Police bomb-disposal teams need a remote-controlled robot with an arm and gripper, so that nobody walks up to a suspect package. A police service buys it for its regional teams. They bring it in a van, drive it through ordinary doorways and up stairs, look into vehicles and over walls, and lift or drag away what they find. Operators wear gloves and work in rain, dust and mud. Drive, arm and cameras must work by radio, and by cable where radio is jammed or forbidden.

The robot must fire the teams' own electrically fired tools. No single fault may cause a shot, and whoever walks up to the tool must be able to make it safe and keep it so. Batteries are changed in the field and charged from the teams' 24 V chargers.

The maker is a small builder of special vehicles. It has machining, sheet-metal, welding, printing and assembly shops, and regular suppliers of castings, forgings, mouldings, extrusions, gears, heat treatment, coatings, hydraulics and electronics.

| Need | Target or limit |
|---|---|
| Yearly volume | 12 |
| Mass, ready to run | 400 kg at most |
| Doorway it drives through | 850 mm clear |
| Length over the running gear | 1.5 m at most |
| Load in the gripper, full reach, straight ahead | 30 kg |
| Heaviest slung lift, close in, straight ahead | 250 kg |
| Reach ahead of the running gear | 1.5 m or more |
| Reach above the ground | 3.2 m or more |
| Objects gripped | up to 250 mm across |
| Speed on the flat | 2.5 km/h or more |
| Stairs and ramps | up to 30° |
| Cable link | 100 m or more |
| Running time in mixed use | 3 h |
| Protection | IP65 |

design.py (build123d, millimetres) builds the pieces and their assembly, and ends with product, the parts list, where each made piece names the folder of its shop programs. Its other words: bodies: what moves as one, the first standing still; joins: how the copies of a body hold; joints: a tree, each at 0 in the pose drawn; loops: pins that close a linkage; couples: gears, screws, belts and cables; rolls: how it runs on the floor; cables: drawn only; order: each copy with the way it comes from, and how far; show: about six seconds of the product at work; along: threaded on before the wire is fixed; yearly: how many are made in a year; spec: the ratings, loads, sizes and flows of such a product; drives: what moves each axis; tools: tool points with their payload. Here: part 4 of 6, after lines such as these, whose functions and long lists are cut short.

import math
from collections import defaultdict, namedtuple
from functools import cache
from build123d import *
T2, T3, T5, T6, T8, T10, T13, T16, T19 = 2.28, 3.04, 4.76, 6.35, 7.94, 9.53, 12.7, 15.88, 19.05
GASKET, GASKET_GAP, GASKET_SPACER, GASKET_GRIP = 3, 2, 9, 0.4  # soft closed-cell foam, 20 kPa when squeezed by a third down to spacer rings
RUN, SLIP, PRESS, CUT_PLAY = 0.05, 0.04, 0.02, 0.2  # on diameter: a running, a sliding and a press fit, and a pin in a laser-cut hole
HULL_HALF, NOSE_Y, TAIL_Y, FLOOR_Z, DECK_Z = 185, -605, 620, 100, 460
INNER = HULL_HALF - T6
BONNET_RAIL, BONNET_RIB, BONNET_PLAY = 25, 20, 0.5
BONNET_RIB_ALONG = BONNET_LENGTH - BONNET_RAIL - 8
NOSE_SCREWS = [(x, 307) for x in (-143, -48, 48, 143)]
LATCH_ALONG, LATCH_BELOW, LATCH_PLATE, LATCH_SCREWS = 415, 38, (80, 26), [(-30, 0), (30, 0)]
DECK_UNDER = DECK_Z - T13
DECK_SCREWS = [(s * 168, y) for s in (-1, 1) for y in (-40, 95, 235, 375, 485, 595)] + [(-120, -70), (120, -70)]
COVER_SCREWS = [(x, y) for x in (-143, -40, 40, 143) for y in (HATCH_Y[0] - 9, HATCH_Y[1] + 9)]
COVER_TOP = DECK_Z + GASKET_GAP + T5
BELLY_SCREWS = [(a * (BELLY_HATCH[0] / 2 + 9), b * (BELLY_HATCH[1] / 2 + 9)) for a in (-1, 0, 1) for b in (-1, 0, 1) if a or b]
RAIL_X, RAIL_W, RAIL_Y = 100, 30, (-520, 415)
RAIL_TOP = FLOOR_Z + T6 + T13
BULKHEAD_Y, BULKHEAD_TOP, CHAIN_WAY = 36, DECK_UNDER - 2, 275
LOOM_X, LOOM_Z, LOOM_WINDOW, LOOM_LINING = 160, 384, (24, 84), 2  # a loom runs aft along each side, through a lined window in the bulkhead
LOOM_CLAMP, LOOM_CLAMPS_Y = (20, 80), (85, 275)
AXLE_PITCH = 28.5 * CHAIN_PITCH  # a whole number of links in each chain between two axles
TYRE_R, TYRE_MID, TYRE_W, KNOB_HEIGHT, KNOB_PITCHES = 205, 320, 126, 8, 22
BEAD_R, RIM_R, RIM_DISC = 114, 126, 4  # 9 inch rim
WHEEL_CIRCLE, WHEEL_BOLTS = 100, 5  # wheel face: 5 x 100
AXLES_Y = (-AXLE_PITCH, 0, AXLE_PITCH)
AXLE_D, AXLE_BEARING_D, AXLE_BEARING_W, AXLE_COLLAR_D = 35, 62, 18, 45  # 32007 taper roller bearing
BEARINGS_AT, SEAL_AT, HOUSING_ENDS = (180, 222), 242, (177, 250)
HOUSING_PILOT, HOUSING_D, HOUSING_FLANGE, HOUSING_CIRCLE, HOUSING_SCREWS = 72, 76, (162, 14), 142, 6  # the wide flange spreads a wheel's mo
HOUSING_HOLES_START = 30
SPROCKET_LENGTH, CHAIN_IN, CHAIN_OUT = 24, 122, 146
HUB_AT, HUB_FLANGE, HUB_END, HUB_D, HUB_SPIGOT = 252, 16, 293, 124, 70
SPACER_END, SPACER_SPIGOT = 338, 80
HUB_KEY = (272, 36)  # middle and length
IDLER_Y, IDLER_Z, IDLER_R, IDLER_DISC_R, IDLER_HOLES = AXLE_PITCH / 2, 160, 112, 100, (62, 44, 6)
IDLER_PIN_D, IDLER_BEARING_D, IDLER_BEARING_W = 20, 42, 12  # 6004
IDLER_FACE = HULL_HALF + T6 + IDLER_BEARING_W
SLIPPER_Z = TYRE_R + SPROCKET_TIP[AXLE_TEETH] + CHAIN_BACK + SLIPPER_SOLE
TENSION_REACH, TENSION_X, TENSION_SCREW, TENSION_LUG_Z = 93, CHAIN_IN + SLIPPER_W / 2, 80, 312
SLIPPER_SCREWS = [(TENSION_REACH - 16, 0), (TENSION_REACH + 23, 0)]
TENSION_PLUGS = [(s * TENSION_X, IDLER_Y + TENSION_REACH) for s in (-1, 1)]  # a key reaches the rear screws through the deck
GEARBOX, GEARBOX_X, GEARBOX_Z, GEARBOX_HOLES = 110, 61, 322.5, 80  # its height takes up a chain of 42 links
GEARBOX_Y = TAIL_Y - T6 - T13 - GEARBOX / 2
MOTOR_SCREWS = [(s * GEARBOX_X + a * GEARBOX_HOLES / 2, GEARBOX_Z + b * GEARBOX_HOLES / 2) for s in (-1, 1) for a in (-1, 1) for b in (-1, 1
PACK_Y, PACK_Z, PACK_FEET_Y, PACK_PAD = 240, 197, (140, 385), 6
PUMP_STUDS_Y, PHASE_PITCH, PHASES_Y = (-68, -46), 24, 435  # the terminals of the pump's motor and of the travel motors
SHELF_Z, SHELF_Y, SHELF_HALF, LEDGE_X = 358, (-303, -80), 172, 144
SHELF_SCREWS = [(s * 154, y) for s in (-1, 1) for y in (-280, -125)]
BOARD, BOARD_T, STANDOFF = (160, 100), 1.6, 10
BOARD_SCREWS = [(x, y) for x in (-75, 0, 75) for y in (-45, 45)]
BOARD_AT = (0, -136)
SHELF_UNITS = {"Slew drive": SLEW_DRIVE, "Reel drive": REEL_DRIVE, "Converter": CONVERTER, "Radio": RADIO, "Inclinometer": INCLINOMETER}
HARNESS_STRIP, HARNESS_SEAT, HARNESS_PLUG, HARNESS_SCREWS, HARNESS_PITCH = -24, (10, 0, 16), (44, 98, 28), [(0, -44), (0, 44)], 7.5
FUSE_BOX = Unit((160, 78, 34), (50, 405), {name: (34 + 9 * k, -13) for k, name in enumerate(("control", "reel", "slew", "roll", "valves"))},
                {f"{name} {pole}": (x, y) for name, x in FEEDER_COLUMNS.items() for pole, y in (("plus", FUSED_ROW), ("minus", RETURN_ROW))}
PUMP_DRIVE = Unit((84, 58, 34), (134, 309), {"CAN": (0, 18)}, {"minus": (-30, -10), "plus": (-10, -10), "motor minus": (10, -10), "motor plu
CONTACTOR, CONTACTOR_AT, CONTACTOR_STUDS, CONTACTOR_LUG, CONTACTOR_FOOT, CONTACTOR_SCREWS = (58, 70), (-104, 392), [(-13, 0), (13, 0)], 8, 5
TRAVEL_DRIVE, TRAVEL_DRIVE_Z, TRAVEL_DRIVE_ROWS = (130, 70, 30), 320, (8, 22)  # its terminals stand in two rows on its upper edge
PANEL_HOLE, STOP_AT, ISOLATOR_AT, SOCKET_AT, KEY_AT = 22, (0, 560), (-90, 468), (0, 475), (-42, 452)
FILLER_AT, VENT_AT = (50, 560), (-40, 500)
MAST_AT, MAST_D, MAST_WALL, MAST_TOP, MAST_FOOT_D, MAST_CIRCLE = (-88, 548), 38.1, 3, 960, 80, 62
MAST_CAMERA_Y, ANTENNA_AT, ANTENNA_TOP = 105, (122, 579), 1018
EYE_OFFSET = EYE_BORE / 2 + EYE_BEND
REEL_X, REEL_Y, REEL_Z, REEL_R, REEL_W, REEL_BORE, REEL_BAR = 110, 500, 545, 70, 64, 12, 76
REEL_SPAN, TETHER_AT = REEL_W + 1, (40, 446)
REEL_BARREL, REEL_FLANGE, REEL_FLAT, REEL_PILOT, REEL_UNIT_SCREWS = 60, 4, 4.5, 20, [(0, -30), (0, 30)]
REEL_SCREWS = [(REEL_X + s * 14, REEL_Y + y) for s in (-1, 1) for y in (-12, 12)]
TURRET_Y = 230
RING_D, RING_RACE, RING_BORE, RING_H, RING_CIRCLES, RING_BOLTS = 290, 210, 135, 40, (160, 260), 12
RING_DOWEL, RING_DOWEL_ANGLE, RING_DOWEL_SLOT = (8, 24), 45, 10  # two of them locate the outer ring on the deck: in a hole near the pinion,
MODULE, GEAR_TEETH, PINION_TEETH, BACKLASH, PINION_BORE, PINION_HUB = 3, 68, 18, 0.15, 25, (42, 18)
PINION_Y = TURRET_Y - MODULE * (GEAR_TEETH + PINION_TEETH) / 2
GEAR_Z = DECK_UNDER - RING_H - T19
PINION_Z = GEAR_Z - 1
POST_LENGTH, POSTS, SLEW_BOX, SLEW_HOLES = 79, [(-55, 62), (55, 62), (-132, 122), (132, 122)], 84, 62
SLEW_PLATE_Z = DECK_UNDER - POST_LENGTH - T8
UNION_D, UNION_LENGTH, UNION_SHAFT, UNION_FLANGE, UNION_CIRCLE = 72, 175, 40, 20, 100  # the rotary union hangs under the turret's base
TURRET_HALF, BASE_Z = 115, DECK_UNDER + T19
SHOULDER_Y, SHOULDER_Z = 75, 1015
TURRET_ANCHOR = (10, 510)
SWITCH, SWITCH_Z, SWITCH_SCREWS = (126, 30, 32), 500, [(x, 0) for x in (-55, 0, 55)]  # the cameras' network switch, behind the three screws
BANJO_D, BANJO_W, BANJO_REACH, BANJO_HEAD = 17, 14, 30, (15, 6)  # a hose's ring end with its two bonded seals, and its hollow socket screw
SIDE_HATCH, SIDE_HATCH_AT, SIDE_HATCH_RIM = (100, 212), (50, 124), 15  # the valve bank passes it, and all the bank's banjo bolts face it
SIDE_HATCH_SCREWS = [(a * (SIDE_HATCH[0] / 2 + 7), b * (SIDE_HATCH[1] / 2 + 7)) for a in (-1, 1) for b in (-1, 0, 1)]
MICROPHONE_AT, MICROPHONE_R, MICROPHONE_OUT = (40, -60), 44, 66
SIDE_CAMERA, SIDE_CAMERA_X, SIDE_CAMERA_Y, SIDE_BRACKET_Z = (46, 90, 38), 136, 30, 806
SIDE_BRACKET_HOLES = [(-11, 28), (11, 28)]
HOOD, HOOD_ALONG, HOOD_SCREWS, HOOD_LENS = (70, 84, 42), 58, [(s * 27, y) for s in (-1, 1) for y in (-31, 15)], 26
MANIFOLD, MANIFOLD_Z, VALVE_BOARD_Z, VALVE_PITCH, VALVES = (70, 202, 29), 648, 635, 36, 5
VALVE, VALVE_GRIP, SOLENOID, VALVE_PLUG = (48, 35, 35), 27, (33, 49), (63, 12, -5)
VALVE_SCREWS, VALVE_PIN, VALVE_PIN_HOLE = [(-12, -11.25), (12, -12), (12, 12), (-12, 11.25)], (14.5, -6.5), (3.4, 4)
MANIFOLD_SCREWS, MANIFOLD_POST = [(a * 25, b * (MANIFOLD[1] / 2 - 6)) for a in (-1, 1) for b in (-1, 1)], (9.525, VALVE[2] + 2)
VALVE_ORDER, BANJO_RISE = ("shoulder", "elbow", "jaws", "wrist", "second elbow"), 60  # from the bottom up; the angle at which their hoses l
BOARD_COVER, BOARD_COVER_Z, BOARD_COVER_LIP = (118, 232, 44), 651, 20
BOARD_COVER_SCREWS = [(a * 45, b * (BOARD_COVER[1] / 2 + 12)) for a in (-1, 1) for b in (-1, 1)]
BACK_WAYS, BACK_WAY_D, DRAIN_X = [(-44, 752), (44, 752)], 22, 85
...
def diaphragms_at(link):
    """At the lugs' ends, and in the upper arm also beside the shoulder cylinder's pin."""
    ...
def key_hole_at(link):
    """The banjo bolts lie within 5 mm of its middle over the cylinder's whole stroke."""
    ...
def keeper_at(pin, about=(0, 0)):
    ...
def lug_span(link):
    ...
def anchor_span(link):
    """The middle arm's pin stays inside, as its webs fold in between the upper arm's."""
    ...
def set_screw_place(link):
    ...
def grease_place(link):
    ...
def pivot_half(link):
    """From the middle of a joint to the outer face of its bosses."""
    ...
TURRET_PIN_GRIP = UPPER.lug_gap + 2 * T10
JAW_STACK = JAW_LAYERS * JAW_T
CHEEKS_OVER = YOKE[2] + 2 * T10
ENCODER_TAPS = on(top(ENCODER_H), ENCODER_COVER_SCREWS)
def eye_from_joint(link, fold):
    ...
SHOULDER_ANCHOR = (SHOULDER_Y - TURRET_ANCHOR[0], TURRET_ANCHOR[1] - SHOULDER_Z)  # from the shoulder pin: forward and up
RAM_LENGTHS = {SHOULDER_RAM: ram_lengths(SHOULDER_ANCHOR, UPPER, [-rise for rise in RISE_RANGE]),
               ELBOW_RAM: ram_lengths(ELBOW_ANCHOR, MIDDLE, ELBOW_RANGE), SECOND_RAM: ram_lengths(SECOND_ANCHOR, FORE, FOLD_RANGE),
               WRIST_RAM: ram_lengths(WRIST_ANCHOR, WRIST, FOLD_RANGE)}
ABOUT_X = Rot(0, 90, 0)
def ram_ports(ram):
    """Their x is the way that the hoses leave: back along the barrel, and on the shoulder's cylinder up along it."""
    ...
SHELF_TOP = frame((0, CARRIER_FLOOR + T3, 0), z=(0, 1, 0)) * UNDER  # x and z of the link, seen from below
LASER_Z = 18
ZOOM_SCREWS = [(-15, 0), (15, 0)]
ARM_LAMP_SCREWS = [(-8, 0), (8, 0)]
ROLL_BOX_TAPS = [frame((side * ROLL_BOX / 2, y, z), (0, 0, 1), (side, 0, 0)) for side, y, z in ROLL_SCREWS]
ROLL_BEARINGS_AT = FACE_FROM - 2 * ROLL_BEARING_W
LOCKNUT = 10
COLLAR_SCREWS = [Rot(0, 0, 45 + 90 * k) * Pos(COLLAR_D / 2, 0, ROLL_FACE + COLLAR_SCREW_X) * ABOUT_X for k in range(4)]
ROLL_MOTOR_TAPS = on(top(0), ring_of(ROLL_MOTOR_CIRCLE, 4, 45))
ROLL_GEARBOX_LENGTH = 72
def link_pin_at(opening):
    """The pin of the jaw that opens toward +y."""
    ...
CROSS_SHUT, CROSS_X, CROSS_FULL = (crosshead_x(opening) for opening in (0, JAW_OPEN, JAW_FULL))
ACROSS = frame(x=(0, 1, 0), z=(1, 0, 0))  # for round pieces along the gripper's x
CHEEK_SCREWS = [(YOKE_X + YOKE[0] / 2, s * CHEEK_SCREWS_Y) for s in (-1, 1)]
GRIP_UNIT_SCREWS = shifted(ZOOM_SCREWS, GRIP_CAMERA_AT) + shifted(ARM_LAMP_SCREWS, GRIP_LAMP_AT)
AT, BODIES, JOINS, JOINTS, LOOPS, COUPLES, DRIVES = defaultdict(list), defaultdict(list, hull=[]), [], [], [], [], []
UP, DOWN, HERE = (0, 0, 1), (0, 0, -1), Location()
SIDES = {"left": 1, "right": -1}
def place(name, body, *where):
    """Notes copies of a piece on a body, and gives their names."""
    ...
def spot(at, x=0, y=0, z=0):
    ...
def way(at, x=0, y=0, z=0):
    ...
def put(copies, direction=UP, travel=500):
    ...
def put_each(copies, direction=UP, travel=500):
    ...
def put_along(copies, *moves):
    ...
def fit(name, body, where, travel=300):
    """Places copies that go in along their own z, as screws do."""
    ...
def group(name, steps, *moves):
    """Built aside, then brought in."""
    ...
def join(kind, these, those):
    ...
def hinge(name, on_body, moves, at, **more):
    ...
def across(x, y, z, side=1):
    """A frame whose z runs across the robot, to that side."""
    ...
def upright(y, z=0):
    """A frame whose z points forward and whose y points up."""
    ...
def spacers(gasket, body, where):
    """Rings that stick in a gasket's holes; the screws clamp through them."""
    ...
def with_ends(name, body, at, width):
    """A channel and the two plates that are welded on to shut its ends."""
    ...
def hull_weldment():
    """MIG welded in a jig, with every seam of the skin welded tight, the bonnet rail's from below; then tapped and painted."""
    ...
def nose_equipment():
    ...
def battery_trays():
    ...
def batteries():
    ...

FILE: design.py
def axle_unit(wheel, at):
    """The housing with its bearings, axle and hub, built on the bench and bolted through the hull's side."""
    out, inward, up = way(at, z=1), way(at, z=-1), way(at, x=1)
    housing, axle = place("Axle housing", "hull", at), place("Axle", wheel, at)
    cups, cones = (place(name, body, *[at * top(z) for z in BEARINGS_AT]) for name, body in (("Axle bearing cup", "hull"), ("Axle bearing cone", wheel)))
    seal = place("Axle seal", "hull", at * top(SEAL_AT))
    key = place("Hub key", wheel, at * top(HUB_KEY[0]))
    join("press", housing, cups + seal)
    join("press", axle, cones + key)
    steps = (put(housing) + put([cups[1], cones[1]], out) + put(seal, out) + put(axle, out)
             + put(place("Bearing sleeve", wheel, at * top(BEARINGS_AT[0] + AXLE_BEARING_W)), inward) + put([cups[0], cones[0]], inward)
             + put(place("Axle collar", wheel, at * top(CHAIN_OUT + SPROCKET_LENGTH)), inward) + put(key, up) + put(place("Hub", wheel, at), out)
             + put(place("End washer", wheel, at * top(HUB_END)), out) + fit("Hex bolt M12x30", wheel, [at * top(HUB_END + T5)]))
    screws = place("Button screw M8x20", "hull", *[at * Pos(x, y, INNER) * UNDER for x, y in ring_of(HOUSING_CIRCLE, HOUSING_SCREWS, HOUSING_HOLES_START)])
    return group(wheel + " axle", steps, way(at, z=400)) + put_along(screws, *from_above(at, 85))


def from_above(at, inward):
    """The way of a piece that goes on an axle from inside the hull."""
    return [way(at, z=-inward), *[(0, -180, 0)] * (abs(at.position.Y) < 1), (0, 0, 500)]


def tensioner(side, end):
    """The slipper of the front (-1) or rear axle chain, with its pivot and its screw."""
    s, y = SIDES[side], end * IDLER_Y
    at, pivot = frame((s * TENSION_X, y, SLIPPER_Z), (0, end, 0), (end, 0, 0)), across(CHAIN_IN, y, SLIPPER_Z, s)
    back = at * SLIPPER_TOP
    blade = (put(place("Chain slipper", "hull", at)) + fit("Slipper sleeve", "hull", [pivot]) + fit("Slipper plate", "hull", [back])
             + fit("Button screw M5x16", "hull", on(back * top(T5), SLIPPER_SCREWS)))
    steps = group(f"{side} {'rear' if end > 0 else 'front'} slipper", blade, (-s * 60, 0, 0), (0, 0, 400)) + fit("Button screw M10x80", "hull", [across(HULL_HALF, y, SLIPPER_Z, s)])
    for name, z in (("Washer M10", 0), ("Lock nut M10", 2)):
        steps += put_along(place(name, "hull", pivot * UNDER * top(z)), (-s * 25, 0, 0), (0, 0, 400))
    return steps + fit("Tension screw", "hull", [back * Pos(TENSION_REACH, 0, T5 + TENSION_SCREW)])


def drive_side(side):
    s, steps, inner, outer = SIDES[side], [], {}, {}
    for axle, y, kinds in zip(("front", "middle", "rear"), AXLES_Y, (("Sprocket", "Blank collar"), ("Sprocket", "Sprocket"), ("Large sprocket", "Sprocket"))):
        wheel, at = f"{side} {axle} wheel", across(0, y, TYRE_R, s)
        hinge(wheel, "hull", wheel, across(s * TYRE_MID, y, TYRE_R))
        steps += axle_unit(wheel, at)
        outer[axle], inner[axle] = place(kinds[1], wheel, at * top(CHAIN_OUT)), place(kinds[0], wheel, at * top(CHAIN_IN))
        steps += (put_along(outer[axle], *from_above(at, 55)) + put_along(inner[axle], *from_above(at, 30))
                  + put_along(place("End washer", wheel, at * top(CHAIN_IN - T5)), *from_above(at, 15))
                  + put_along(place("Hex bolt M12x30", wheel, at * top(CHAIN_IN - T5) * UNDER), *from_above(at, 35)))
    for follows, leads, sprockets, plane, y in (("middle", "rear", outer, CHAIN_OUT, 0), ("front", "middle", inner, CHAIN_IN, -AXLE_PITCH)):
        chain = place("Axle chain", "hull", across(plane + SPROCKET_LENGTH / 2, y, TYRE_R, s))
        COUPLES.append({"follows": f"{side} {follows} wheel", "drive": f"{side} {leads} wheel", "between": sprockets[follows] + sprockets[leads], "belt": chain[0]})
        steps.append({"put": chain, "in_place": "threaded"})
    return steps + tensioner(side, -1) + tensioner(side, 1), inner["rear"]


def idlers(side):
    s, steps = SIDES[side], []
    for end, y in (("front", -IDLER_Y), ("rear", IDLER_Y)):
        body, at = f"{side} {end} idler", across(0, y, IDLER_Z, s)
        out, seat = way(at, z=1), at * top(IDLER_FACE - IDLER_BEARING_W)
        wheel, tyre = (place(name, body, at * top(IDLER_FACE - T16)) for name in ("Idler wheel", "Idler tyre"))
        outer, inner, pin = place("Idler bearing outer", body, seat), place("Idler bearing inner", "hull", seat), place("Idler pin", "hull", at)
        join("glue", wheel, tyre)
        join("press", wheel, outer)
        hinge(body, "hull", body, seat)
        steps += group(body, put(wheel) + put(tyre, out) + put(outer + inner, out) + put(pin, out)
                       + put(place("Idler washer", "hull", at * top(HULL_HALF)), way(at, z=-1)), way(at, z=400))
        steps += put_along(place("Thin nut M12", "hull", at * top(INNER) * UNDER), way(at, z=-90), (0, 0, 500))
    return steps


MOTOR_SPAN = math.hypot(GEARBOX_Y - AXLE_PITCH, GEARBOX_Z - TYRE_R)
TRAVEL_MOTOR_AT = {s: across(GEARBOX_X, GEARBOX_Y - GEARBOX / 2, GEARBOX_Z, s) * ALONG_MINUS_X * Rot(0, 0, -90 * (s < 0)) for s in SIDES.values()}  # glands up and outward


def travel_motor(side, rear_sprocket):
    s, body = SIDES[side], f"{side} travel shaft"
    at, shaft_line = across(GEARBOX_X, GEARBOX_Y, GEARBOX_Z, s), across(0, GEARBOX_Y, GEARBOX_Z, s)
    back, out = TRAVEL_MOTOR_AT[s], way(at, z=1)
    gearbox, shaft = place("Travel gearbox", "hull", at), place("Travel shaft", body, at)
    unit = gearbox + shaft + place("Travel motor", "hull", back) + place("Travel brake", "hull", back * top(135)) + place("Travel encoder", "hull", back * top(170))
    sprocket = place("Motor sprocket", body, shaft_line * top(CHAIN_IN))
    chain = place("Motor chain", "hull", frame((s * (CHAIN_IN + SPROCKET_LENGTH / 2), AXLE_PITCH, TYRE_R), (0, GEARBOX_Y - AXLE_PITCH, GEARBOX_Z - TYRE_R), (s, 0, 0)))
    hinge(body, "hull", body, across(s * GEARBOX_X, GEARBOX_Y, GEARBOX_Z))
    COUPLES.append({"follows": body, "drive": f"{side} rear wheel", "between": sprocket + rear_sprocket, "belt": chain[0]})
    DRIVES.append({"joint": f"{side} rear wheel", "by": gearbox + shaft, "rated": 220, "peak": 400, "speed": 232, "brake": True})
    steps = (put(unit) + put(sprocket, out) + put(place("End washer", body, shaft_line * top(CHAIN_OUT)), out)
             + fit("Hex bolt M12x30", body, [shaft_line * top(CHAIN_OUT + T5)]))
    return (group(f"{side} travel motor", steps, (0, -20, 0), (0, 0, 400)) + fit("Motor clamp", "hull", [TAIL * Pos(-s * GEARBOX_X, GEARBOX_Z)])
            + fit("Button screw M8x40", "hull", [frame((x, TAIL_Y + T5, z), z=(0, 1, 0)) for x, z in MOTOR_SCREWS if x * s > 0]) + [{"put": chain, "in_place": "threaded"}])


def wheels(side):
    steps = []
    for axle, y in zip(("front", "middle", "rear"), AXLES_Y):
        wheel, at = f"{side} {axle} wheel", across(0, y, TYRE_R, SIDES[side])
        for names in (("Stair rim", "Stair tyre"), ("Wheel spacer",), ("Rim", "Tyre")):
            steps += put([copy for name in names for copy in place(name, wheel, at)], way(at, z=1))
        steps += fit("Cap screw M10x90", wheel, on(at * top(SPACER_END + RIM_DISC), ring_of(WHEEL_CIRCLE, WHEEL_BOLTS)))
    return steps


def hydraulic_pack():
    feet = [(s * RAIL_X, y) for s in (-1, 1) for y in PACK_FEET_Y]
    return (put(place("Pack pad", "hull", *on(top(RAIL_TOP), feet))) + put(place("Hydraulic pack", "hull", Pos(0, PACK_Y, PACK_Z)))
            + fit("Cap screw M8x20", "hull", on(top(RAIL_TOP + PACK_PAD + 5), feet), 500))


BULKHEAD = upright(BULKHEAD_Y)
DRIVE_AT = {s: frame((s * INNER, PHASES_Y, TRAVEL_DRIVE_Z), (0, -s, 0), (-s, 0, 0)) for s in SIDES.values()}


def switchgear():
    """The looms' grommets and clamps, and the units that carry the motors' current."""
    steps, bulkhead = [], ["Bulkhead-1"]
    for s, side in zip(SIDES.values(), ("Hull side-1", "Hull side-2")):
        inward = [(-s * 40, 0, 0), (0, 0, 400)]
        clamps = place("Loom clamp", "hull", *[across(-INNER, y, LOOM_Z, -s) for y in LOOM_CLAMPS_Y])
        join("glue", [side], clamps)
        steps += (grommets("Loom grommet", "hull", bulkhead, on(BULKHEAD, [(s * LOOM_X, LOOM_Z)]), 20, *inward) + put_along(clamps, *inward)
                  + put_along(place("Travel drive", "hull", DRIVE_AT[s]), (0, 0, 40), *inward)
                  + fit("Button screw M4x12", "hull", [DRIVE_AT[s] * Pos(x, y, -T6) * UNDER for x, y in corner_fixings(TRAVEL_DRIVE)]))
    for name, at, screw, grip, fixings in (("Pump drive", PUMP_DRIVE.at, "Cap screw M4x40", PUMP_DRIVE.size[2], corner_fixings(PUMP_DRIVE.size)),
                                           ("Fuse box", FUSE_BOX.at, "Cap screw M4x40", FUSE_BOX.size[2], corner_fixings(FUSE_BOX.size)),
                                           ("Contactor", CONTACTOR_AT, "Button screw M4x12", CONTACTOR_FOOT, CONTACTOR_SCREWS)):
        seat, out = BULKHEAD * Pos(*at), [*[(-30, 0, 0)] * (name == "Pump drive"), (0, 0, 400)]
        steps += put_along(place(name, "hull", seat), (0, -4, 0), *out) + put_along(place(screw, "hull", *on(seat * top(grip), fixings)), (0, -grip - 18, 0), *out)
    return steps


def belly_hatch():
    plate, gasket = place("Belly hatch", "hull", BELLY * top(GASKET_GAP)), place("Belly gasket", "hull", BELLY * top(GASKET_GAP - GASKET))
    join("glue", plate, gasket)
    return (group("belly hatch", put(plate) + put(gasket) + spacers(gasket, "hull", on(BELLY * top(GASKET_GAP) * UNDER, BELLY_SCREWS)), (0, 0, -60))
            + fit("Button screw M5x12", "hull", on(BELLY * top(GASKET_GAP + T3), BELLY_SCREWS), 60))


def board_on(sheet, body, at):
    """A board on clinched standoffs; at is the far face of the sheet."""
    standoffs = place("Standoff", body, *on(at, BOARD_SCREWS))
    join("press", standoffs, sheet)
    return (put(standoffs, way(at, z=1)) + put(place("Control board", body, at * top(STANDOFF)), way(at, z=1))
            + fit("Button screw M3x6", body, on(at * top(STANDOFF + BOARD_T), BOARD_SCREWS)))


MAIN_BOARD, VALVE_BOARD = Pos(*BOARD_AT, SHELF_Z), Pos(0, TURRET_Y, 0) * frame((0, TURRET_HALF - T5, VALVE_BOARD_Z), (0, 0, 1), (0, 1, 0))


def electronics():
    """The shelf is wired on the bench; with its two plugs and the radio's leads drawn, it lifts out again. The isolator leaves them all dead."""
    shelf, sockets = place("Electronics shelf", "hull", top(SHELF_Z)), [Pos(*at, SHELF_Z + T3) * Rot(0, 0, 180 * (s < 0)) for s, at in HARNESS_PLACES.items()]
    steps, plugs = put(shelf) + board_on(shelf, "hull", MAIN_BOARD) + fit("Harness socket", "hull", sockets), [at * Pos(*HARNESS_SEAT) for at in sockets]
    for name, unit in SHELF_UNITS.items():
        steps += fit(name, "hull", [Pos(*unit.at, SHELF_Z + T3)])
    steps += fit("Button screw M4x8", "hull", [Pos(*hole, SHELF_Z) * UNDER for hole in SHELF_FIXINGS])
    return (group("electronics", steps, (0, 0, 33), (0, -45, 0), (0, 0, 300)) + fit("Button screw M6x12", "hull", on(top(SHELF_Z + T3), SHELF_SCREWS))
            + fit("Harness plug", "hull", plugs) + fit("Cap screw M4x35", "hull", [screw for at in plugs for screw in on(at * top(HARNESS_PLUG[2]), HARNESS_SCREWS)]))


TURRET = Pos(0, TURRET_Y, 0)
SHOULDER = frame((0, TURRET_Y + SHOULDER_Y, SHOULDER_Z), (0, -1, 0), (-1, 0, 0))  # a link's frame, lying level
FRAMES = {UPPER: SHOULDER * Rot(0, 0, SHOULDER_RISE)}
for parent, fold in ((UPPER, ELBOW_FOLD), (MIDDLE, SECOND_FOLD), (FORE, WRIST_FOLD)):
    FRAMES[NEXT[parent]] = FRAMES[parent] * Pos(parent.length, 0, 0) * Rot(0, 0, -fold)
ROLL_AXIS = FRAMES[WRIST] * Pos(0, ROLL_Y, 0) * ACROSS
GRIP = FRAMES[WRIST] * Pos(ROLL_FACE, ROLL_Y, 0) * Rot(ROLL_ANGLE, 0, 0)

# A joint of the arm: cheeks is the frame of its doublers, base that in which its cylinder is anchored
Pivot = namedtuple("Pivot", "name parent child link cheeks base fold folds ram anchor size web speed")
far_end = lambda link: FRAMES[link] * Pos(link.length, 0, 0)
PIVOTS = [Pivot("shoulder", "turret", "upper arm", UPPER, SHOULDER * Rot(0, 0, 90), SHOULDER, -SHOULDER_RISE, [-rise for rise in RISE_RANGE[::-1]], SHOULDER_RAM, SHOULDER_ANCHOR, "Shoulder", T6, 10),
          Pivot("elbow", "upper arm", "middle arm", MIDDLE, far_end(UPPER), far_end(UPPER), ELBOW_FOLD, ELBOW_RANGE, ELBOW_RAM, ELBOW_ANCHOR, "Elbow", T3, 12),
          Pivot("second elbow", "middle arm", "forearm", FORE, far_end(MIDDLE), far_end(MIDDLE), SECOND_FOLD, FOLD_RANGE, SECOND_RAM, SECOND_ANCHOR, "Small", T3, 15),
          Pivot("wrist", "forearm", "wrist", WRIST, far_end(FORE), far_end(FORE), WRIST_FOLD, FOLD_RANGE, WRIST_RAM, WRIST_ANCHOR, "Small", T3, 20)]


def ram_frames(pivot):
    """The frames of a cylinder's barrel and rod; the shoulder's has its valve block in front."""
    eye = eye_from_joint(pivot.link, pivot.fold)
    aim = Rot(0, 0, math.degrees(math.atan2(eye[1] - pivot.anchor[1], eye[0] - pivot.anchor[0]))) * (UNDER if pivot.link is UPPER else HERE)
    return pivot.base * Pos(*pivot.anchor) * aim, pivot.base * Pos(*eye) * aim


def cheeks(pivot, webs):
    at, inner, steps = pivot.cheeks, pivot.link.width / 2 + NEST_GAP, []
    faces = (at * top(inner), at * UNDER * top(inner))
    doublers = place(pivot.size + " doubler", pivot.parent, at * top(inner + pivot.web), at * top(-inner - pivot.web - T5))
    bosses, bushes = (place(pivot.size + kind, pivot.parent, *faces) for kind in (" boss", " bush"))
    for face, web, doubler, boss, bush in zip(faces, webs, doublers, bosses, bushes):
        JOINS.extend([[web, doubler, "weld"], [doubler, boss, "weld"], [boss, bush, "press"]])
        steps += put([doubler], way(face, z=1)) + put([boss], way(face, z=1))
    return steps + [step for face, bush in zip(faces, bushes) for step in put_along([bush], way(face, z=-40), way(face, x=200))]


def lifting_torque(pivot, fold):
    """N m at the relief pressure; the lever changes with the fold."""
    (x, y), (anchor_x, anchor_y) = eye_from_joint(pivot.link, fold), pivot.anchor
    lever = abs(x * anchor_y - y * anchor_x) / math.dist((x, y), pivot.anchor)
    return int(OIL_BAR / 10 * math.pi * pivot.ram.bore**2 / 4 * lever / 10000) * 10


def cylinder(pivot):
    barrel_at, rod_at = ram_frames(pivot)
    name, (shut, full), length = pivot.name, RAM_LENGTHS[pivot.ram], (rod_at.position - barrel_at.position).length
    unit = place(name.capitalize() + " barrel", name + " barrel", barrel_at) + place(name.capitalize() + " piston rod", name + " rod", rod_at)
    hinge(name, pivot.parent, pivot.child, FRAMES[pivot.link] * UNDER, range=[fold - pivot.fold for fold in pivot.folds])
    hinge(name + " anchor", pivot.parent, name + " barrel", barrel_at)
    JOINTS.append({"name": name + " stroke", "type": "slide", "on": name + " barrel", "moves": name + " rod", "at": spot(barrel_at, pivot.ram.tang),
                   "axis": way(barrel_at, x=1), "range": [shut - length - 0.1, full - length + 0.1]})
    LOOPS.append({"between": [name + " rod", pivot.child], "at": spot(rod_at), "axis": way(rod_at, z=1)})
    DRIVES.append({"joint": name, "by": unit, "rated": lifting_torque(pivot, 0), "peak": max(lifting_torque(pivot, fold) for fold in range(*pivot.folds)), "speed": pivot.speed, "brake": True})
    body, ports = name + " barrel", [barrel_at * port for port in ram_ports(pivot.ram)]
    if pivot.link is UPPER:
        return group("shoulder cylinder", put(unit) + banjos(body, ports), (0, 0, 50), (0, 8, 0), (0, 0, 900))
    return put(unit, way(barrel_at, x=1), 900)


def banjos(body, ports):
    return fit("Banjo", body, ports) + fit("Banjo bolt", body, [port * top(BANJO_W) for port in ports])


def connect(pivot, link, webs):
    """The hoses of the cylinder in that link: their ring ends come in at its open end, their bolts and the key through the webs."""
    body, at, barrel_at = pivot.name + " barrel", FRAMES[link], ram_frames(pivot)[0]
    ports, faces = [barrel_at * port for port in ram_ports(pivot.ram)], [at * Pos(*key_hole_at(link)) * turn * top(link.width / 2) for turn in (HERE, UNDER)]
    return (put(place("Banjo", body, *ports), way(barrel_at, x=1), 600) + fit("Banjo bolt", body, [port * top(BANJO_W) for port in ports])
            + grommets("Web plug", pivot.parent, webs, faces))


def link_weldment(pivot):
    link, body, name = pivot.link, pivot.child, pivot.child.capitalize()
    at, flat = FRAMES[link], frame(z=(0, 1, 0))
    lid, floor = place(name + " top", body, at * Pos(0, BACK - T3) * flat), place(name + " floor", body, at * Pos(0, -link.depth) * flat)
    lugs = place(name + " lug", body, at * top(link.lug_gap / 2), at * top(-link.lug_gap / 2 - T6))
    webs = place(name + " web", body, at * top(link.width / 2 - T3), at * top(-link.width / 2))
    tube, diaphragms = place(name + " tube", body, at), place(name + " diaphragm", body, *[at * Pos(x, 0) * ABOUT_X for x in diaphragms_at(link)])
    join("weld", lugs + webs, lid + tube)
    join("weld", webs, floor)
    join("weld", diaphragms, lugs + webs + lid + floor)
    steps = put(lid) + put(lugs, way(at, y=-1))
    for pin in [link.eye] + ([anchor_of(link)] if link is MIDDLE else []):
        steps += keeper("Wrist pin keeper" if link is WRIST else "Pin keeper", body, lugs[1:], at * Pos(*pin, -lug_span(link) / 2), link.eye_pin)
    steps += put(diaphragms, way(at, y=-1)) + put(tube, way(at, z=1)) + put(webs[:1], way(at, z=1)) + put(webs[1:], way(at, z=-1)) + put(floor, way(at, y=-1))
    if link is MIDDLE:
        rib = place("Middle arm rib", body, at * top(-T5 / 2))
        join("weld", rib, lid)
        steps += put(rib, way(at, y=1))
    return steps, webs, diaphragms


def line_holes(link, body, diaphragms):
    """Each diaphragm clamps the two bundles, and lines the holes of the hoses that end in this link."""
    at, (_, bundle, hole, hose), steps = FRAMES[link], DIAPHRAGMS[link], []
    for x, diaphragm in zip(diaphragms_at(link), diaphragms):
        far = link in NEXT and x == diaphragms_at(link)[-1]
        face, moves = ((Pos(x + T5, 0), ABOUT_X), [link.length]) if far else ((Pos(x, 0), ALONG_MINUS_X), [x - max(link.floor[0], 50) + 12, way(at, y=-200)])
        for name, (y, z) in [(f"Line clamp {hole}", bundle)] + [("Way grommet", hose)] * bool(hose):
            steps += grommets(name, body, [diaphragm] * 2, [at * face[0] * Pos(0, y, s * z) * face[1] for s in (1, -1)], *moves)
    return steps


def clip(pin, size, body, at, *moves):
    """A circlip comes over the pin's end, which z points to; an E-clip comes from the side."""
    if size not in CIRCLIPS:
        return put(place(f"E-clip {CLIPS[size][0]}", body, at), way(at, y=-1), 160)
    circlip = place(f"Circlip {size}", body, at)
    join("snap", circlip, pin)
    return put_along(circlip, way(at, z=7), *moves)


def shim_and_clip(pin, size, body, at, *moves):
    return put_along(place(f"Shim {size}", body, at), way(at, z=7), *(moves or [way(at, z=100)])) + clip(pin, size, body, at * top(SHIM + 0.25), *moves)


def keeper(name, body, lug, at, pin):
    """It is welded on the lug where the head of the pin at that place will lie."""
    copy = place(name, body, at * Pos(*keeper_at(pin), -T3))
    join("weld", copy, lug)
    return put(copy, way(at, z=-1))


def pin_up(pivot):
    """The pivot pin with its encoder, and the pin of the piston rod."""
    link, name, at = pivot.link, pivot.name.capitalize(), FRAMES[pivot.link]
    end, seat, eye = at * top(pivot_half(link) - 1), pivot.cheeks * top(pivot_half(link) - BOSS_PROUD), at * Pos(*link.eye, -lug_span(link) / 2)
    pin, eye_pin = place(name + " pin", pivot.child, at), place(name + " rod pin", pivot.child, eye)
    holder, magnet = place("Magnet holder", pivot.child, end), place("Magnet", pivot.child, end * top(MAGNET_HEAD[1] - MAGNET[1]))
    join("glue", holder, pin + magnet)
    steps = (put(pin, way(at, z=-1)) + fit("Set screw M8x12", pivot.child, [at * set_screw_place(link) * Pos(0, 0, -0.5)]) + fit("Grease nipple", pivot.child, [at * grease_place(link)])
             + put_each(holder + magnet, way(at, z=1)) + fit("Joint encoder", pivot.parent, [seat]) + fit("Button screw M4x20", pivot.parent, on(seat * top(ENCODER_FOOT), ENCODER_HOLES))
             + put(eye_pin, way(at, z=-1)) + shim_and_clip(eye_pin, link.eye_pin, pivot.child, eye * top(lug_span(link)), way(at, y=-200)))
    if name in LEAD_COVERS:
        steps += fit(name + " cover", pivot.parent, [seat]) + fit("Button screw M4x8", pivot.parent, [seat * top(T2) * tap for tap in ENCODER_TAPS])
    if link is MIDDLE:
        steps += fit("Cover buffer", pivot.parent, [seat * Pos(BUFFER_X, 0, ENCODER_H + T2)])
        join("glue", ["Cover buffer-1"], ["Elbow cover-1"])
    return steps


def anchor_pin(pivot, following):
    link, body, size = pivot.link, pivot.child, following.ram.pin
    at = FRAMES[link] * Pos(*anchor_of(link), -anchor_span(link) / 2)
    pin, far = place(following.name.capitalize() + " anchor pin", body, at), at * top(anchor_span(link)) * Rot(0, 0, 180)
    if link is MIDDLE:
        return put(pin, way(at, z=-1)) + shim_and_clip(pin, size, body, far, way(at, x=-30), way(at, y=-200))
    plate = at * Pos(*keeper_at(size)) * Rot(0, 180, 0)
    return (put(pin, way(at, z=-1)) + fit("Keeper plate", body, [plate]) + fit("Button screw M4x8", body, on(plate * top(T3), KEEPER_SCREWS))
            + shim_and_clip(pin, size, body, far, way(at, z=100)))


VALVE_BANK = TURRET * frame((0, TURRET_HALF - T5 - MANIFOLD_POST[1] - MANIFOLD[2], MANIFOLD_Z), (-1, 0, 0), (0, 1, 0))  # its valves face the back wall
FEED_BANJOS = [VALVE_BANK * port for port in FEED_PORTS]
WORK_BANJOS = [VALVE_BANK * port * Rot(0, 0, s * BANJO_RISE) for port, s in zip(WORK_PORTS, (-1, 1) * VALVES)]
LINE_BRACKET_TOP = TURRET * top(LINE_BRACKET_Z + T5)


def valve_bank():
    """It is built on the bench and goes in through a side hatch; the hoses are bolted on through both."""
    at = VALVE_BANK
    steps = (put(place("Manifold", "turret", at)) + fit("Port plug", "turret", [at * port for port in PLUG_PORTS]) + fit("Valve", "turret", [at * station for station in STATIONS])
             + fit("Cap screw M5x35", "turret", [screw for station in STATIONS for screw in on(at * station * top(VALVE_GRIP), VALVE_SCREWS)]))
    return (group("valve bank", steps, (0, -12, 0), (300, 0, 0))
            + fit("Button screw M5x50", "turret", on(at * top(MANIFOLD[2] + MANIFOLD_POST[1] + T5), MANIFOLD_SCREWS)))


HATCHES = {s: TURRET * Rot(0, 0, 90 - 90 * s) * SIDE_FACE * Pos(s * SIDE_HATCH_AT[0], SIDE_HATCH_AT[1]) for s in (1, -1)}
HOOD_AT, SWITCH_AT = TURRET * FRONT_FACE * Pos(0, HOOD_ALONG), TURRET * SKIRT_FACE * top(-T5) * Rot(0, 180, 0)


def turret():
    shoulder, (anchor_y, anchor_z) = PIVOTS[0], TURRET_ANCHOR
    base, front = place("Turret base", "turret", TURRET * top(BASE_Z)), place("Turret front", "turret", TURRET)
    lugs = place("Turret lug", "turret", *[TURRET * across(x, anchor_y, anchor_z) for x in (UPPER.lug_gap / 2, -UPPER.lug_gap / 2 - T10)])
    back = place("Turret back", "turret", TURRET * upright(TURRET_HALF))
    sides = place("Turret other side", "turret", TURRET) + place("Turret side", "turret", TURRET)
    posts = place("Manifold post", "turret", *on(VALVE_BANK * top(MANIFOLD[2]), MANIFOLD_SCREWS))
    brackets = place("Line bracket", "turret", LINE_BRACKET_TOP * Rot(0, 180, 0), LINE_BRACKET_TOP * top(-T5))
    line_ways = {hole: on(LINE_BRACKET_TOP, [(-x, y), (x, y)]) for hole, (x, y) in LINE_BRACKET_HOLES.items()}
    JOINS.extend([side, bracket, "weld"] for side, bracket in zip(sides, brackets))
    join("weld", back, posts)
    join("weld", base, lugs + front + back + sides)
    join("weld", sides, front + back)
    pin_at = TURRET * across(-TURRET_PIN_GRIP / 2, anchor_y, anchor_z)
    pin = place("Shoulder anchor pin", "turret", pin_at)
    cover_at, wall = (TURRET * upright(TURRET_HALF + GASKET_GAP + out, BOARD_COVER_Z) for out in (BOARD_COVER[2], 0))
    cover, gasket = with_ends("Board cover", "turret", cover_at, BOARD_COVER[0]), place("Board gasket", "turret", wall * top(GASKET_GAP - GASKET))
    join("glue", cover[:1], gasket)
    hood, camera = place("Camera hood", "turret", HOOD_AT), place("Turret camera", "turret", HOOD_AT * HOOD_FACE)
    join("glue", hood, camera)
    switch = place("Camera switch", "turret", SWITCH_AT)
    steps = (put(base) + put(lugs) + keeper("Pin keeper", "turret", lugs[1:], pin_at, SHOULDER_RAM.pin)
             + put(back) + put(posts, (0, -1, 0)) + put(front) + put(sides[:1], (-1, 0, 0)) + put(sides[1:], (1, 0, 0)) + put(brackets) + cheeks(shoulder, sides)
             + grommets("Way grommet", "turret", back * 2, on(TURRET * upright(TURRET_HALF - T5), BACK_WAYS), 30, (0, 0, 500))
             + grommets(f"Line clamp {BUNDLE_HOLE}", "turret", brackets, line_ways[BUNDLE_HOLE], 30, (0, -200, 0))
             + grommets("Way grommet", "turret", brackets, line_ways[LINE_HOLE], 30, (0, -200, 0))
             + grommets("Plate grommet", "turret", front, [HOOD_AT])
             + [step for s, side in zip((-1, 1), sides) for step in grommets("Turret grommet", "turret", [side] * 2, [TURRET * across(TURRET_INNER + T6, *lead, s) for lead in TURRET_LEADS])]
             + put_along(switch, (0, 55, 0), (0, 0, 100), (0, 65, 0), (250, 0, 0)) + fit("Button screw M5x12", "turret", on(TURRET * SKIRT_FACE, SWITCH_SCREWS))
             + valve_bank() + board_on(back, "turret", VALVE_BOARD) + cylinder(shoulder)
             + put_along(pin, (-66, 0, 0), (0, 12, 90), (-200, 0, 0))
             + shim_and_clip(pin, SHOULDER_RAM.pin, "turret", pin_at * top(TURRET_PIN_GRIP), (23, 10, 95), (200, 0, 0))
             + banjos("turret", FEED_BANJOS + WORK_BANJOS) + group("board cover", put_each(cover) + put(gasket, (0, -1, 0)) + spacers(gasket, "turret", on(wall, BOARD_COVER_SCREWS)), (0, 200, 0))
             + fit("Button screw M4x10", "turret", [cover_at * Pos(x, y, BOARD_COVER[2] - T2) * UNDER for x, y in BOARD_COVER_SCREWS])
             + put(hood, way(HOOD_AT, z=1)) + fit("Cap screw M4x16", "turret", on(HOOD_AT * top(HOOD_SEAT), HOOD_SCREWS)) + put(camera, (0, -1, 0)))
    return group("turret", steps, (0, 0, 300))

def turret_fittings():
    stalk = HATCHES[-1] * Pos(*MICROPHONE_AT)
    microphone = put(place("Microphone hatch", "turret", HATCHES[-1])) + fit("Microphone", "turret", [stalk * top(T3)]) + fit("Lock nut M10", "turret", [stalk * UNDER])
    steps = fit("Side hatch", "turret", [HATCHES[1]]) + group("microphone", microphone, way(stalk, z=300))
    for s, at in HATCHES.items():
        bracket = TURRET * Pos(s * (TURRET_INNER + T6), SIDE_CAMERA_Y, SIDE_BRACKET_Z) * Rot(0, 0, 90 - 90 * s)
        camera = TURRET * Pos(s * SIDE_CAMERA_X, SIDE_CAMERA_Y, SIDE_BRACKET_Z)
        steps += (fit("Button screw M5x10", "turret", on(at * top(T3), SIDE_HATCH_SCREWS)) + put(place("Side bracket", "turret", bracket), (s, 0, 0))
                  + fit("Button screw M5x10", "turret", on(bracket * across(T3, 0, 0), SIDE_BRACKET_HOLES))
                  + put(place("Side camera", "turret", camera), (s, 0, 0)) + fit("Button screw M4x8", "turret", on(camera * top(T3), SIDE_CAMERA_SCREWS)))
    return steps


SLEW_MOTOR_AT = Pos(SLEW_BOX / 2, PINION_Y + 24, SLEW_PLATE_Z - 40) * ABOUT_X


def slew_drive(gear):
    at, body = Pos(0, PINION_Y, SLEW_PLATE_Z), "slew pinion"
    gearbox, shaft = place("Slew gearbox", "hull", at), place("Slew shaft", body, at)
    unit = (gearbox + shaft + place("Slew motor", "hull", SLEW_MOTOR_AT) + place("Slew brake", "hull", SLEW_MOTOR_AT * top(84))
            + place("Slew encoder", "hull", at * top(-76) * UNDER))
    key, pinion = place("Pinion key", body, at * top(SLEW_KEY[0])), place("Slew pinion", body, Pos(0, PINION_Y, PINION_Z))
    join("press", shaft, key)
    hinge(body, "hull", body, at)
    COUPLES.append({"follows": body, "drive": "slew", "ratio": -GEAR_TEETH / PINION_TEETH, "between": pinion + gear})
    DRIVES.append({"joint": "slew", "by": gearbox + shaft, "rated": 400, "peak": 500, "speed": 15, "brake": True})
    steps = (put(place("Slew plate", "hull", top(SLEW_PLATE_Z))) + put(place("Slew post", "hull", *on(top(SLEW_PLATE_Z + T8), POSTS)))
             + fit("Countersunk screw M8x25", "hull", [Pos(*post, SLEW_PLATE_Z) * UNDER for post in POSTS])
             + put(unit, DOWN) + fit("Cap screw M6x20", "hull", [at * top(T8) * tap for tap in SLEW_TAPS]) + put(key, (1, 0, 0)) + put(pinion)
             + fit("Set screw M6x8", body, [Pos(0, PINION_Y, PINION_Z) * PINION_SCREW * top((PINION_BORE - SLIP - PINION_HUB[0]) / 2 + 8)]))
    return group("slew drive", steps, (0, 0, -300)) + fit("Countersunk screw M8x25", "hull", on(top(DECK_Z), POSTS))


UNION = TURRET * top(BASE_Z)


def rotary_union():
    """Oil, power and data cross the slewing axis in it, so that nothing twists."""
    ports, inlets = [UNION * tap for tap in UNION_TAPS], [UNION * inlet for inlet in UNION_INLETS]
    steps = (put(place("Union rotor", "turret", UNION) + place("Union stator", "hull", UNION)) + fit("Hose nipple", "turret", ports) + fit("Hose end", "turret", ports)
             + fit("Hose nipple", "hull", inlets) + fit("Hose elbow", "hull", inlets))
    return group("rotary union", steps, (0, 0, -350)) + fit("Cap screw M6x30", "turret", on(UNION * top(-UNION_FLANGE) * UNDER, UNION_SCREWS))


def deck_unit():
    """The ring, the turret and the slew drive are built on the deck, which is then lowered onto the hull."""
    ring_at = TURRET * top(DECK_UNDER - RING_H)
    gear = place("Slew gear", "turret", TURRET * top(GEAR_Z))
    foot, seal = place("Turret foot", "turret", TURRET * top(DECK_UNDER)), place("V-ring", "turret", TURRET * top(DECK_Z))
    deck, dowels = place("Deck", "hull", top(DECK_UNDER)), place("Ring dowel", "hull", *on(TURRET * top(DECK_UNDER - RING_DOWEL[1] / 2), RING_DOWELS))
    join("press", foot, seal)
    join("press", deck, dowels)
    hinge("slew", "hull", "turret", ring_at, range=[-180, 180])
    steps = (put(deck) + put(dowels, DOWN) + put(place("Outer ring", "hull", ring_at) + place("Inner ring", "turret", ring_at), DOWN)
             + fit("Button screw M10x30", "hull", on(TURRET * top(DECK_Z), ring_of(RING_CIRCLES[1], RING_BOLTS))) + fit("Button screw M10x16", "hull", on(top(DECK_Z), TENSION_PLUGS))
             + put(foot) + put(seal) + turret() + put(gear, DOWN)
             + fit("Cap screw M10x90", "turret", [TURRET * Pos(x, y, GEAR_Z) * UNDER for x, y in ring_of(RING_CIRCLES[0], RING_BOLTS, 15)])
             + rotary_union() + slew_drive(gear) + fit("Button screw M6x16", "hull", [UNION * UNION_ARM_TAP * top(T8)]))
    return group("deck", steps, (0, 0, 400)) + fit("Countersunk screw M8x25", "hull", on(top(DECK_Z), DECK_SCREWS))


CARRIER = FRAMES[FORE] * SHELF_TOP


def grommets(name, body, walls, where, out=100, *onward):
    """They come to their holes from so far out; onward is the rest of their way from there."""
    copies = place(name, body, *where)
    JOINS.extend([copy, wall, "press"] for copy, wall in zip(copies, walls))
    return [step for copy, at in zip(copies, where) for step in put_along([copy], way(at, z=out), *onward)]


def carrier():
    at, under, body = FRAMES[FORE], CARRIER * top(T3), "forearm"
    up, down = way(at, y=1), way(at, y=-1)
    from_top = lambda name, points, z=0: fit(name, body, [CARRIER * Pos(x, y, z) * UNDER for x, y in points])
    clamp = under * Pos(*LASER_AT)
    plate, clips = place("Carrier", body, at), place("Lead clip", body, *[CARRIER * Pos(x, SIGHT_LEAD) * UNDER for x in SIGHT_LEAD_CLIPS])
    join("glue", plate, clips)
    steps = (put(plate) + put(clips, up) + put(place("Sight guard", body, under), down) + put(place("Sight camera", body, under * Pos(*SIGHT_AT, T3)), down)
             + from_top("Button screw M4x12", SIGHT_SCREWS) + put(place("Laser clamp", body, clamp), down) + from_top("Button screw M4x10", LASER_SCREWS)
             + put(place("Aiming laser", body, clamp * Pos(20, 0, LASER_Z) * ABOUT_X), way(at, x=-1)) + fit("Set screw M4x4", body, [clamp * top(LASER_CLAMP[2])])
             + put(place("Zoom plate", body, under), down) + from_top("Button screw M4x8", ZOOM_PLATE_SCREWS)
             + put(place("Arm lamp", body, under * Pos(*ARM_LAMP_AT, T5)), down) + from_top("Button screw M4x12", shifted(ARM_LAMP_SCREWS, ARM_LAMP_AT), T3)
             + put(place("Zoom camera", body, under * Pos(*ZOOM_AT) * UNDER), up) + put(place("Zoom guard", body, under * top(T5)), way(at, z=1))
             + fit("Cap screw M4x16", body, on(under * top(T5 + T2), shifted(ZOOM_SCREWS, ZOOM_AT))))
    return group("carrier", steps, way(at, z=300)) + fit("Button screw M8x16", body, on(at * top(CARRIER_Z + T3), CARRIER_STUDS))


def roll_unit():
    at, spun = ROLL_AXIS, GRIP * ACROSS * top(-ROLL_FACE)
    back, ahead, motor_at = way(at, z=-1), way(at, z=1), at * top(CARTRIDGE_FROM - ROLL_GEARBOX_LENGTH) * UNDER
    shaft, plate, seal = place("Roll shaft", "gripper", spun), place("Face plate", "wrist", at * top(FACE_FROM)), place("Roll seal", "wrist", at * top(ROLL_FACE - 1 - ROLL_SEAL[2]))
    gearbox, output = place("Roll gearbox", "wrist", at * top(CARTRIDGE_FROM)), place("Roll output", "gripper", spun * top(CARTRIDGE_FROM))
    unit = gearbox + output + place("Roll motor", "wrist", motor_at) + place("Roll brake", "wrist", motor_at * top(65)) + place("Roll encoder", "wrist", motor_at * top(90))
    key = place("Roll key", "gripper", spun * top(ROLL_KEY[0]))
    join("press", plate, seal)
    join("press", output, key)
    hinge("gripper roll", "wrist", "gripper", at * top(FACE_FROM - ROLL_BEARING_W), range=[-ROLL_HALF_RANGE, ROLL_HALF_RANGE])
    DRIVES.append({"joint": "gripper roll", "by": gearbox + output, "rated": 60, "peak": 100, "speed": 60, "brake": True})
    motor = (put(unit) + put(key, way(spun, x=1)) + put(place("Roll cartridge", "wrist", at), ahead)
             + fit("Button screw M5x16", "wrist", [at * top(CARTRIDGE_FROM + CARTRIDGE_FLOOR) * tap for tap in ROLL_MOTOR_TAPS]))
    steps = put(plate) + put(seal, ahead) + put(shaft, ahead)
    for z in (ROLL_BEARINGS_AT + ROLL_BEARING_W, ROLL_BEARINGS_AT):
        steps += put(place("Roll bearing outer", "wrist", at * top(z)) + place("Roll bearing inner", "gripper", spun * top(z)), back)
    steps += (put(place("Locknut", "gripper", spun * top(ROLL_BEARINGS_AT - LOCKNUT)), back) + group("roll motor", motor, way(at, z=-300))
              + fit("Button screw M5x25", "wrist", on(at * top(ROLL_FACE), ring_of(CARTRIDGE_CIRCLE, 6))) + put(place("Roll housing", "wrist", at), back)
              + fit("Button screw M5x10", "wrist", [at * tap for tap in ROLL_BOX_TAPS]))
    return group("roll unit", steps, way(at, z=400)) + fit("Cap screw M8x200", "wrist", on(at * top(ROLL_FACE), TIES))


def jaw(name, half, dowel):
    """One jaw with its two links; half is the gripper's frame, turned so that this jaw opens toward +y."""
    at, body, links = half * Pos(*JAW_PIVOT) * Rot(0, 0, JAW_OPEN) * Pos(0, -JAW_PIVOT[1]), name + " jaw", name + " links"
    pin = link_pin_at(JAW_OPEN)
    link_at = half * Pos(CROSS_X, CROSS_Y) * Rot(0, 0, math.degrees(math.atan2(pin[1] - CROSS_Y, pin[0] - CROSS_X)))
    layers = [place("Jaw filler" if k % 2 else "Jaw plate", body, at * top(k * JAW_T - JAW_STACK / 2))[0] for k in range(JAW_LAYERS)]
    rivets = place("Spring pin", body, *on(at * top(-20), JAW_RIVETS))
    join("press", rivets, layers)
    hinge(body, "gripper", body, half * Pos(*JAW_PIVOT))
    hinge(links, "crosshead", links, link_at)
    LOOPS.append({"between": [links, body], "at": spot(half, *pin), "axis": way(half, z=1)})
    pin_at = GRIP * Pos(pin[0], pin[1] if half is GRIP else -pin[1], -JAW_STACK / 2)
    link_pin = place("Jaw link pin", body, pin_at)
    steps = [step for s in (-1, 1) for step in put(place("Jaw link", links, link_at * top(s * 2 * JAW_T - T5 / 2)), way(half, z=s))]
    return (put(dowel, way(half, z=1)) + steps + group(body, put_each(layers, way(half, z=1)) + put(rivets, way(half, z=1)), way(half, y=200))
            + put(link_pin, way(GRIP, z=-1)) + clip(link_pin, LINK_PIN_D, body, pin_at * top(JAW_STACK + 0.25) * Rot(0, 0, 90))
            + put(place("Jaw spacer", body, *[at * Pos(0, JAW_PIVOT[1], k * JAW_T - JAW_STACK / 2) for k in range(1, JAW_LAYERS, 2)]), way(half, y=1)))


def gripper():
    axis, ahead, far, near = GRIP * ACROSS, way(GRIP, x=1), GRIP * top(YOKE[2] / 2), GRIP * UNDER * top(YOKE[2] / 2)
    unit = place("Jaw barrel", "gripper", axis) + place("Jaw rod", "crosshead", axis * top(CROSS_X - CROSS_BACK))
    crosshead = place("Crosshead", "crosshead", GRIP * Pos(CROSS_X, 0))
    dowels = place("Dowel", "crosshead", *on(GRIP * top(-DOWEL_LENGTH / 2), [(CROSS_X, CROSS_Y), (CROSS_X, -CROSS_Y)]))
    join("press", crosshead, dowels)
    JOINTS.append({"name": "jaws", "type": "slide", "on": "gripper", "moves": "crosshead", "at": spot(GRIP, YOKE_X), "axis": ahead, "range": [CROSS_SHUT - CROSS_X, CROSS_FULL - CROSS_X]})
    DRIVES.append({"joint": "jaws", "by": unit, "rated": 15000, "peak": 20000, "speed": 11, "brake": True})
    camera = (put(place("Camera cheek", "gripper", far)) + fit("Grip camera", "gripper", [far * Pos(*GRIP_CAMERA_AT, T10)]) + fit("Grip lamp", "gripper", [far * Pos(*GRIP_LAMP_AT, T10)])
              + fit("Countersunk screw M4x16", "gripper", [far * Pos(x, y) * UNDER for x, y in GRIP_UNIT_SCREWS]))
    pivots = on(GRIP * top(-CHEEKS_OVER / 2), [(JAW_PIVOT[0], s * JAW_PIVOT[1]) for s in (1, -1)])
    pins = place("Jaw pivot pin", "gripper", *pivots)
    steps = (put(unit) + put(place("Yoke", "gripper", axis * top(YOKE_X)), ahead) + fit("Cap screw M8x30", "gripper", on(axis * top(YOKE_X + YOKE[0] - 9), YOKE_SCREWS))
             + put(crosshead, ahead) + jaw("upper", GRIP, dowels[:1]) + jaw("lower", GRIP * UNDER, dowels[1:]) + group("camera cheek", camera, way(far, z=200))
             + fit("Countersunk screw M10x25", "gripper", on(far * top(T10), CHEEK_SCREWS))
             + put(place("Tie sleeve", "gripper", GRIP * Pos(TIE_X, 0, -YOKE[2] / 2)), way(near, z=1)) + fit("Jaw cheek", "gripper", [near])
             + fit("Countersunk screw M10x25", "gripper", on(near * top(T10), CHEEK_SCREWS)) + fit("Tie washer", "gripper", [near * Pos(TIE_X, 0, T10)])
             + fit("Button screw M8x70", "gripper", [near * Pos(TIE_X, 0, T10 + T6)]) + put(pins, way(near, z=1))
             + [step for pin, at, turn in zip(pins, pivots, (180, 0)) for step in shim_and_clip([pin], JAW_PIN_D, "gripper", at * top(CHEEKS_OVER) * Rot(0, 0, turn))])
    return group("gripper", steps, way(GRIP, x=300)) + fit("Set screw M8x16", "gripper", [axis * top(-ROLL_FACE) * screw for screw in COLLAR_SCREWS])


def tool_socket(webs):
    at = FRAMES[FORE] * Pos(*TOOL_SOCKET_AT)
    socket = at * UNDER * top(FORE.width / 2)
    return (grommets("Web grommet", "forearm", webs, [at * top(FORE.width / 2)]) + fit("Tool socket", "forearm", [socket])
            + put_along(place("Socket nut", "forearm", socket * top(-T3) * UNDER), way(at, z=20), way(at, x=150), way(at, y=-200)))


def arm():
    """Each link is welded, takes the next joint's cylinder, and is pinned to the link before it."""
    order = []
    for pivot, following in zip(PIVOTS, PIVOTS[1:] + [None]):
        link, at = pivot.link, FRAMES[pivot.link]
        steps, webs, diaphragms = link_weldment(pivot)
        if link is FORE:
            studs = place("Carrier stud", "forearm", *on(at * top(link.width / 2), CARRIER_STUDS))
            join("weld", studs, webs[:1])
            steps += put(studs, way(at, z=1))
        if following:
            steps += cheeks(following, webs) + line_holes(link, pivot.child, diaphragms) + (tool_socket(webs) if link is FORE else [])
            leads = [following.cheeks * Pos(*CHEEK_LEAD) * turn * top(link.width / 2 + T5) for turn in (HERE, UNDER)]
            steps += grommets("Cheek grommet", pivot.child, webs, leads) + cylinder(following) + anchor_pin(pivot, following) + connect(following, link, webs)
            steps += fit("Button screw M4x6", pivot.child, [at * Pos(*screw) * turn * top(link.width / 2) for screw in WEB_SCREWS[link] for turn in (HERE, UNDER)])
        else:
            flange = place("Wrist flange", "wrist", ROLL_AXIS * top(link.length))
            join("weld", flange, webs + ["Wrist top-1", "Wrist floor-1"])
            steps += put(flange, way(at, x=1)) + line_holes(link, pivot.child, diaphragms)
        order += group(pivot.child, steps, way(at, x=500)) + pin_up(pivot)
    return order + roll_unit() + gripper() + carrier()


def reel():
    """Its four-quadrant drive holds the motor's current, and so 0.3 N m or 5 to 10 N on the tether, whichever way the drum turns."""
    at, outer = across(REEL_X, REEL_Y, REEL_Z), REEL_SPAN / 2 + T3
    drum_at, bar, outboard, inboard = at * top(-REEL_W / 2), at * Pos(0, REEL_BAR, -REEL_SPAN / 2), at * top(outer), at * Rot(0, 180, 0) * top(outer)
    drum, tether = place("Reel drum", "reel", drum_at), place("Tether", "reel", drum_at)
    motor, joint = place("Reel motor", "hull", outboard) + place("Reel shaft", "reel", outboard), place("Reel joint", "hull", inboard) + place("Reel rotor", "reel", inboard)
    join("linked", tether, drum)
    hinge("reel", "hull", "reel", at)
    DRIVES.append({"joint": "reel", "by": motor, "rated": 0.3, "peak": 0.5, "speed": 1600, "brake": False})
    return (put(drum) + put(motor, (1, 0, 0)) + put_along(joint, (-35, 0, 0), (0, 0, 300))
            + fit("Button screw M4x8", "hull", on(outboard * top(5), REEL_UNIT_SCREWS) + on(inboard * top(5), REEL_UNIT_SCREWS))
            + fit("Set screw M6x25", "reel", [drum_at * screw * top(REEL_FLAT + 25 - REEL_BARREL / 2) for screw in REEL_SET_SCREWS]) + [{"put": tether, "in_place": "wound"}]
            + put(place("Reel bar", "hull", bar)) + fit("Button screw M5x12", "hull", [bar * top(REEL_SPAN + T3), bar * top(-T3) * UNDER]))


EYE = Pos(ANTENNA_AT[0] - EYE_OFFSET, ANTENNA_AT[1], EYE_Z)  # over the middle of the drum


def rear_cover():
    under, face, mast = top(COVER_TOP - T5), top(COVER_TOP), Pos(*MAST_AT, COVER_TOP)
    cover, gasket = place("Rear cover", "hull", under), place("Rear gasket", "hull", top(DECK_Z))
    foot, tube, head = place("Mast foot", "hull", mast), place("Mast tube", "hull", mast * top(T8)), place("Mast head", "hull", Pos(*MAST_AT, MAST_TOP))
    join("glue", cover, gasket)
    join("weld", tube, foot + head)
    dome = Pos(MAST_AT[0], MAST_AT[1] + MAST_CAMERA_Y, MAST_TOP)
    nuts = lambda name, points: fit(name, "hull", [under * Pos(*at) * UNDER for at in points])
    steps = (put(cover) + put(gasket, DOWN) + spacers(gasket, "hull", on(under * UNDER, [(x, -y) for x, y in COVER_SCREWS]))
             + fit("Stop button", "hull", on(face, [STOP_AT])) + fit("Charging socket", "hull", on(face, [SOCKET_AT])) + fit("Oil filler", "hull", on(face, [FILLER_AT]))
             + fit("Arming switch", "hull", on(face, [KEY_AT])) + nuts("Panel nut", [STOP_AT, SOCKET_AT, FILLER_AT, KEY_AT]) + fit("Hull vent", "hull", on(face, [VENT_AT])) + nuts("Thin nut M12", [VENT_AT])
             + put(place("Isolator", "hull", under * Pos(*ISOLATOR_AT)), DOWN) + fit("Panel nut", "hull", on(face, [ISOLATOR_AT]))
             + put(place("Reel bracket", "hull", *[face * Pos(REEL_X - s * REEL_SPAN / 2, REEL_Y) * Rot(0, 0, 90 - 90 * s) for s in (1, -1)]))
             + fit("Button screw M5x16", "hull", on(face * top(T3), REEL_SCREWS)) + nuts("Lock nut M5", REEL_SCREWS)
             + reel() + fit("Antenna", "hull", on(face, [ANTENNA_AT])) + nuts("Lock nut M10", [ANTENNA_AT]) + fit("Tether eye", "hull", [EYE])
             + grommets("Plate grommet", "hull", cover, on(face, [TETHER_AT])) + grommets("Way grommet", "hull", cover, [mast])
             + group("mast", put(foot) + put(tube) + put(head) + grommets("Plate grommet", "hull", head, [Pos(*MAST_AT, MAST_TOP + T5)]) + put(place("Mast camera", "hull", dome), DOWN)
                     + fit("Button screw M5x12", "hull", on(dome * top(T5), MAST_CAMERA_SCREWS)), (0, 0, 300))
             + fit("Button screw M6x12", "hull", [under * Pos(x, y) * UNDER for x, y in ring_of(MAST_CIRCLE, 4, 45, MAST_AT)]))
    return group("rear cover", steps, (0, 0, 700)) + fit("Button screw M5x16", "hull", on(face, COVER_SCREWS))


def bonnet():
    plate, gasket = place("Bonnet", "hull", ON_SLOPE * top(GASKET_GAP)), place("Bonnet gasket", "hull", ON_SLOPE * top(GASKET_GAP - GASKET))
    bar, rib = place("Bonnet bar", "hull", upright(NOSE_Y + T6 + T10, NOSE_SCREWS[0][1])), place("Bonnet rib", "hull", ON_SLOPE * upright(BONNET_RIB_ALONG))
    lugs = place("Bonnet lug", "hull", *[ON_SLOPE * across(x, LATCH_ALONG, -LATCH_BELOW) for x in (INNER - BONNET_PLAY - T8, BONNET_PLAY - INNER)])
    latches = [ON_SLOPE * across(HULL_HALF, LATCH_ALONG, -LATCH_BELOW, s) for s in (1, -1)]
    join("weld", plate, bar + lugs + rib)
    join("weld", lugs, rib)
    join("glue", plate, gasket)
    return (fit("Latch plate", "hull", latches) + fit("Button screw M5x10", "hull", [screw for at in latches for screw in on(at * top(T5), LATCH_SCREWS)])
            + group("bonnet", put(plate) + put(bar + lugs, DOWN) + put(rib, DOWN) + put(gasket, DOWN), (0, 0, 250))
            + fit("Thumb screw", "hull", [at * top(T5) for at in latches]) + fit("Button screw M6x16", "hull", on(NOSE, NOSE_SCREWS)))


ORDER = hull_weldment() + nose_equipment() + battery_trays() + idlers("left") + idlers("right") + hydraulic_pack()
REAR_SPROCKETS = {}
for side in SIDES:
    side_steps, REAR_SPROCKETS[side] = drive_side(side)
    ORDER += side_steps
ORDER += switchgear() + travel_motor("left", REAR_SPROCKETS["left"]) + travel_motor("right", REAR_SPROCKETS["right"])
ORDER += wheels("left") + wheels("right") + deck_unit() + belly_hatch() + rear_cover() + turret_fittings() + arm()
ORDER += batteries() + electronics() + bonnet()  # last, so that they can be changed through the bonnet


# Cables and hoses

CABLES = []
POWER, RETURN, SIGNAL, HOSE, BRAID, FIBRE = "#b3261e rubber", "black rubber", "#3a3d42 rubber", "black rubber", "#c9bd98 plastic", "#d9d2b8 plastic"


def run(body, at, *points):
    """Corners of a cable's way that lie on one body."""
    return [(body, (at * Pos(*point)).position) for point in points]
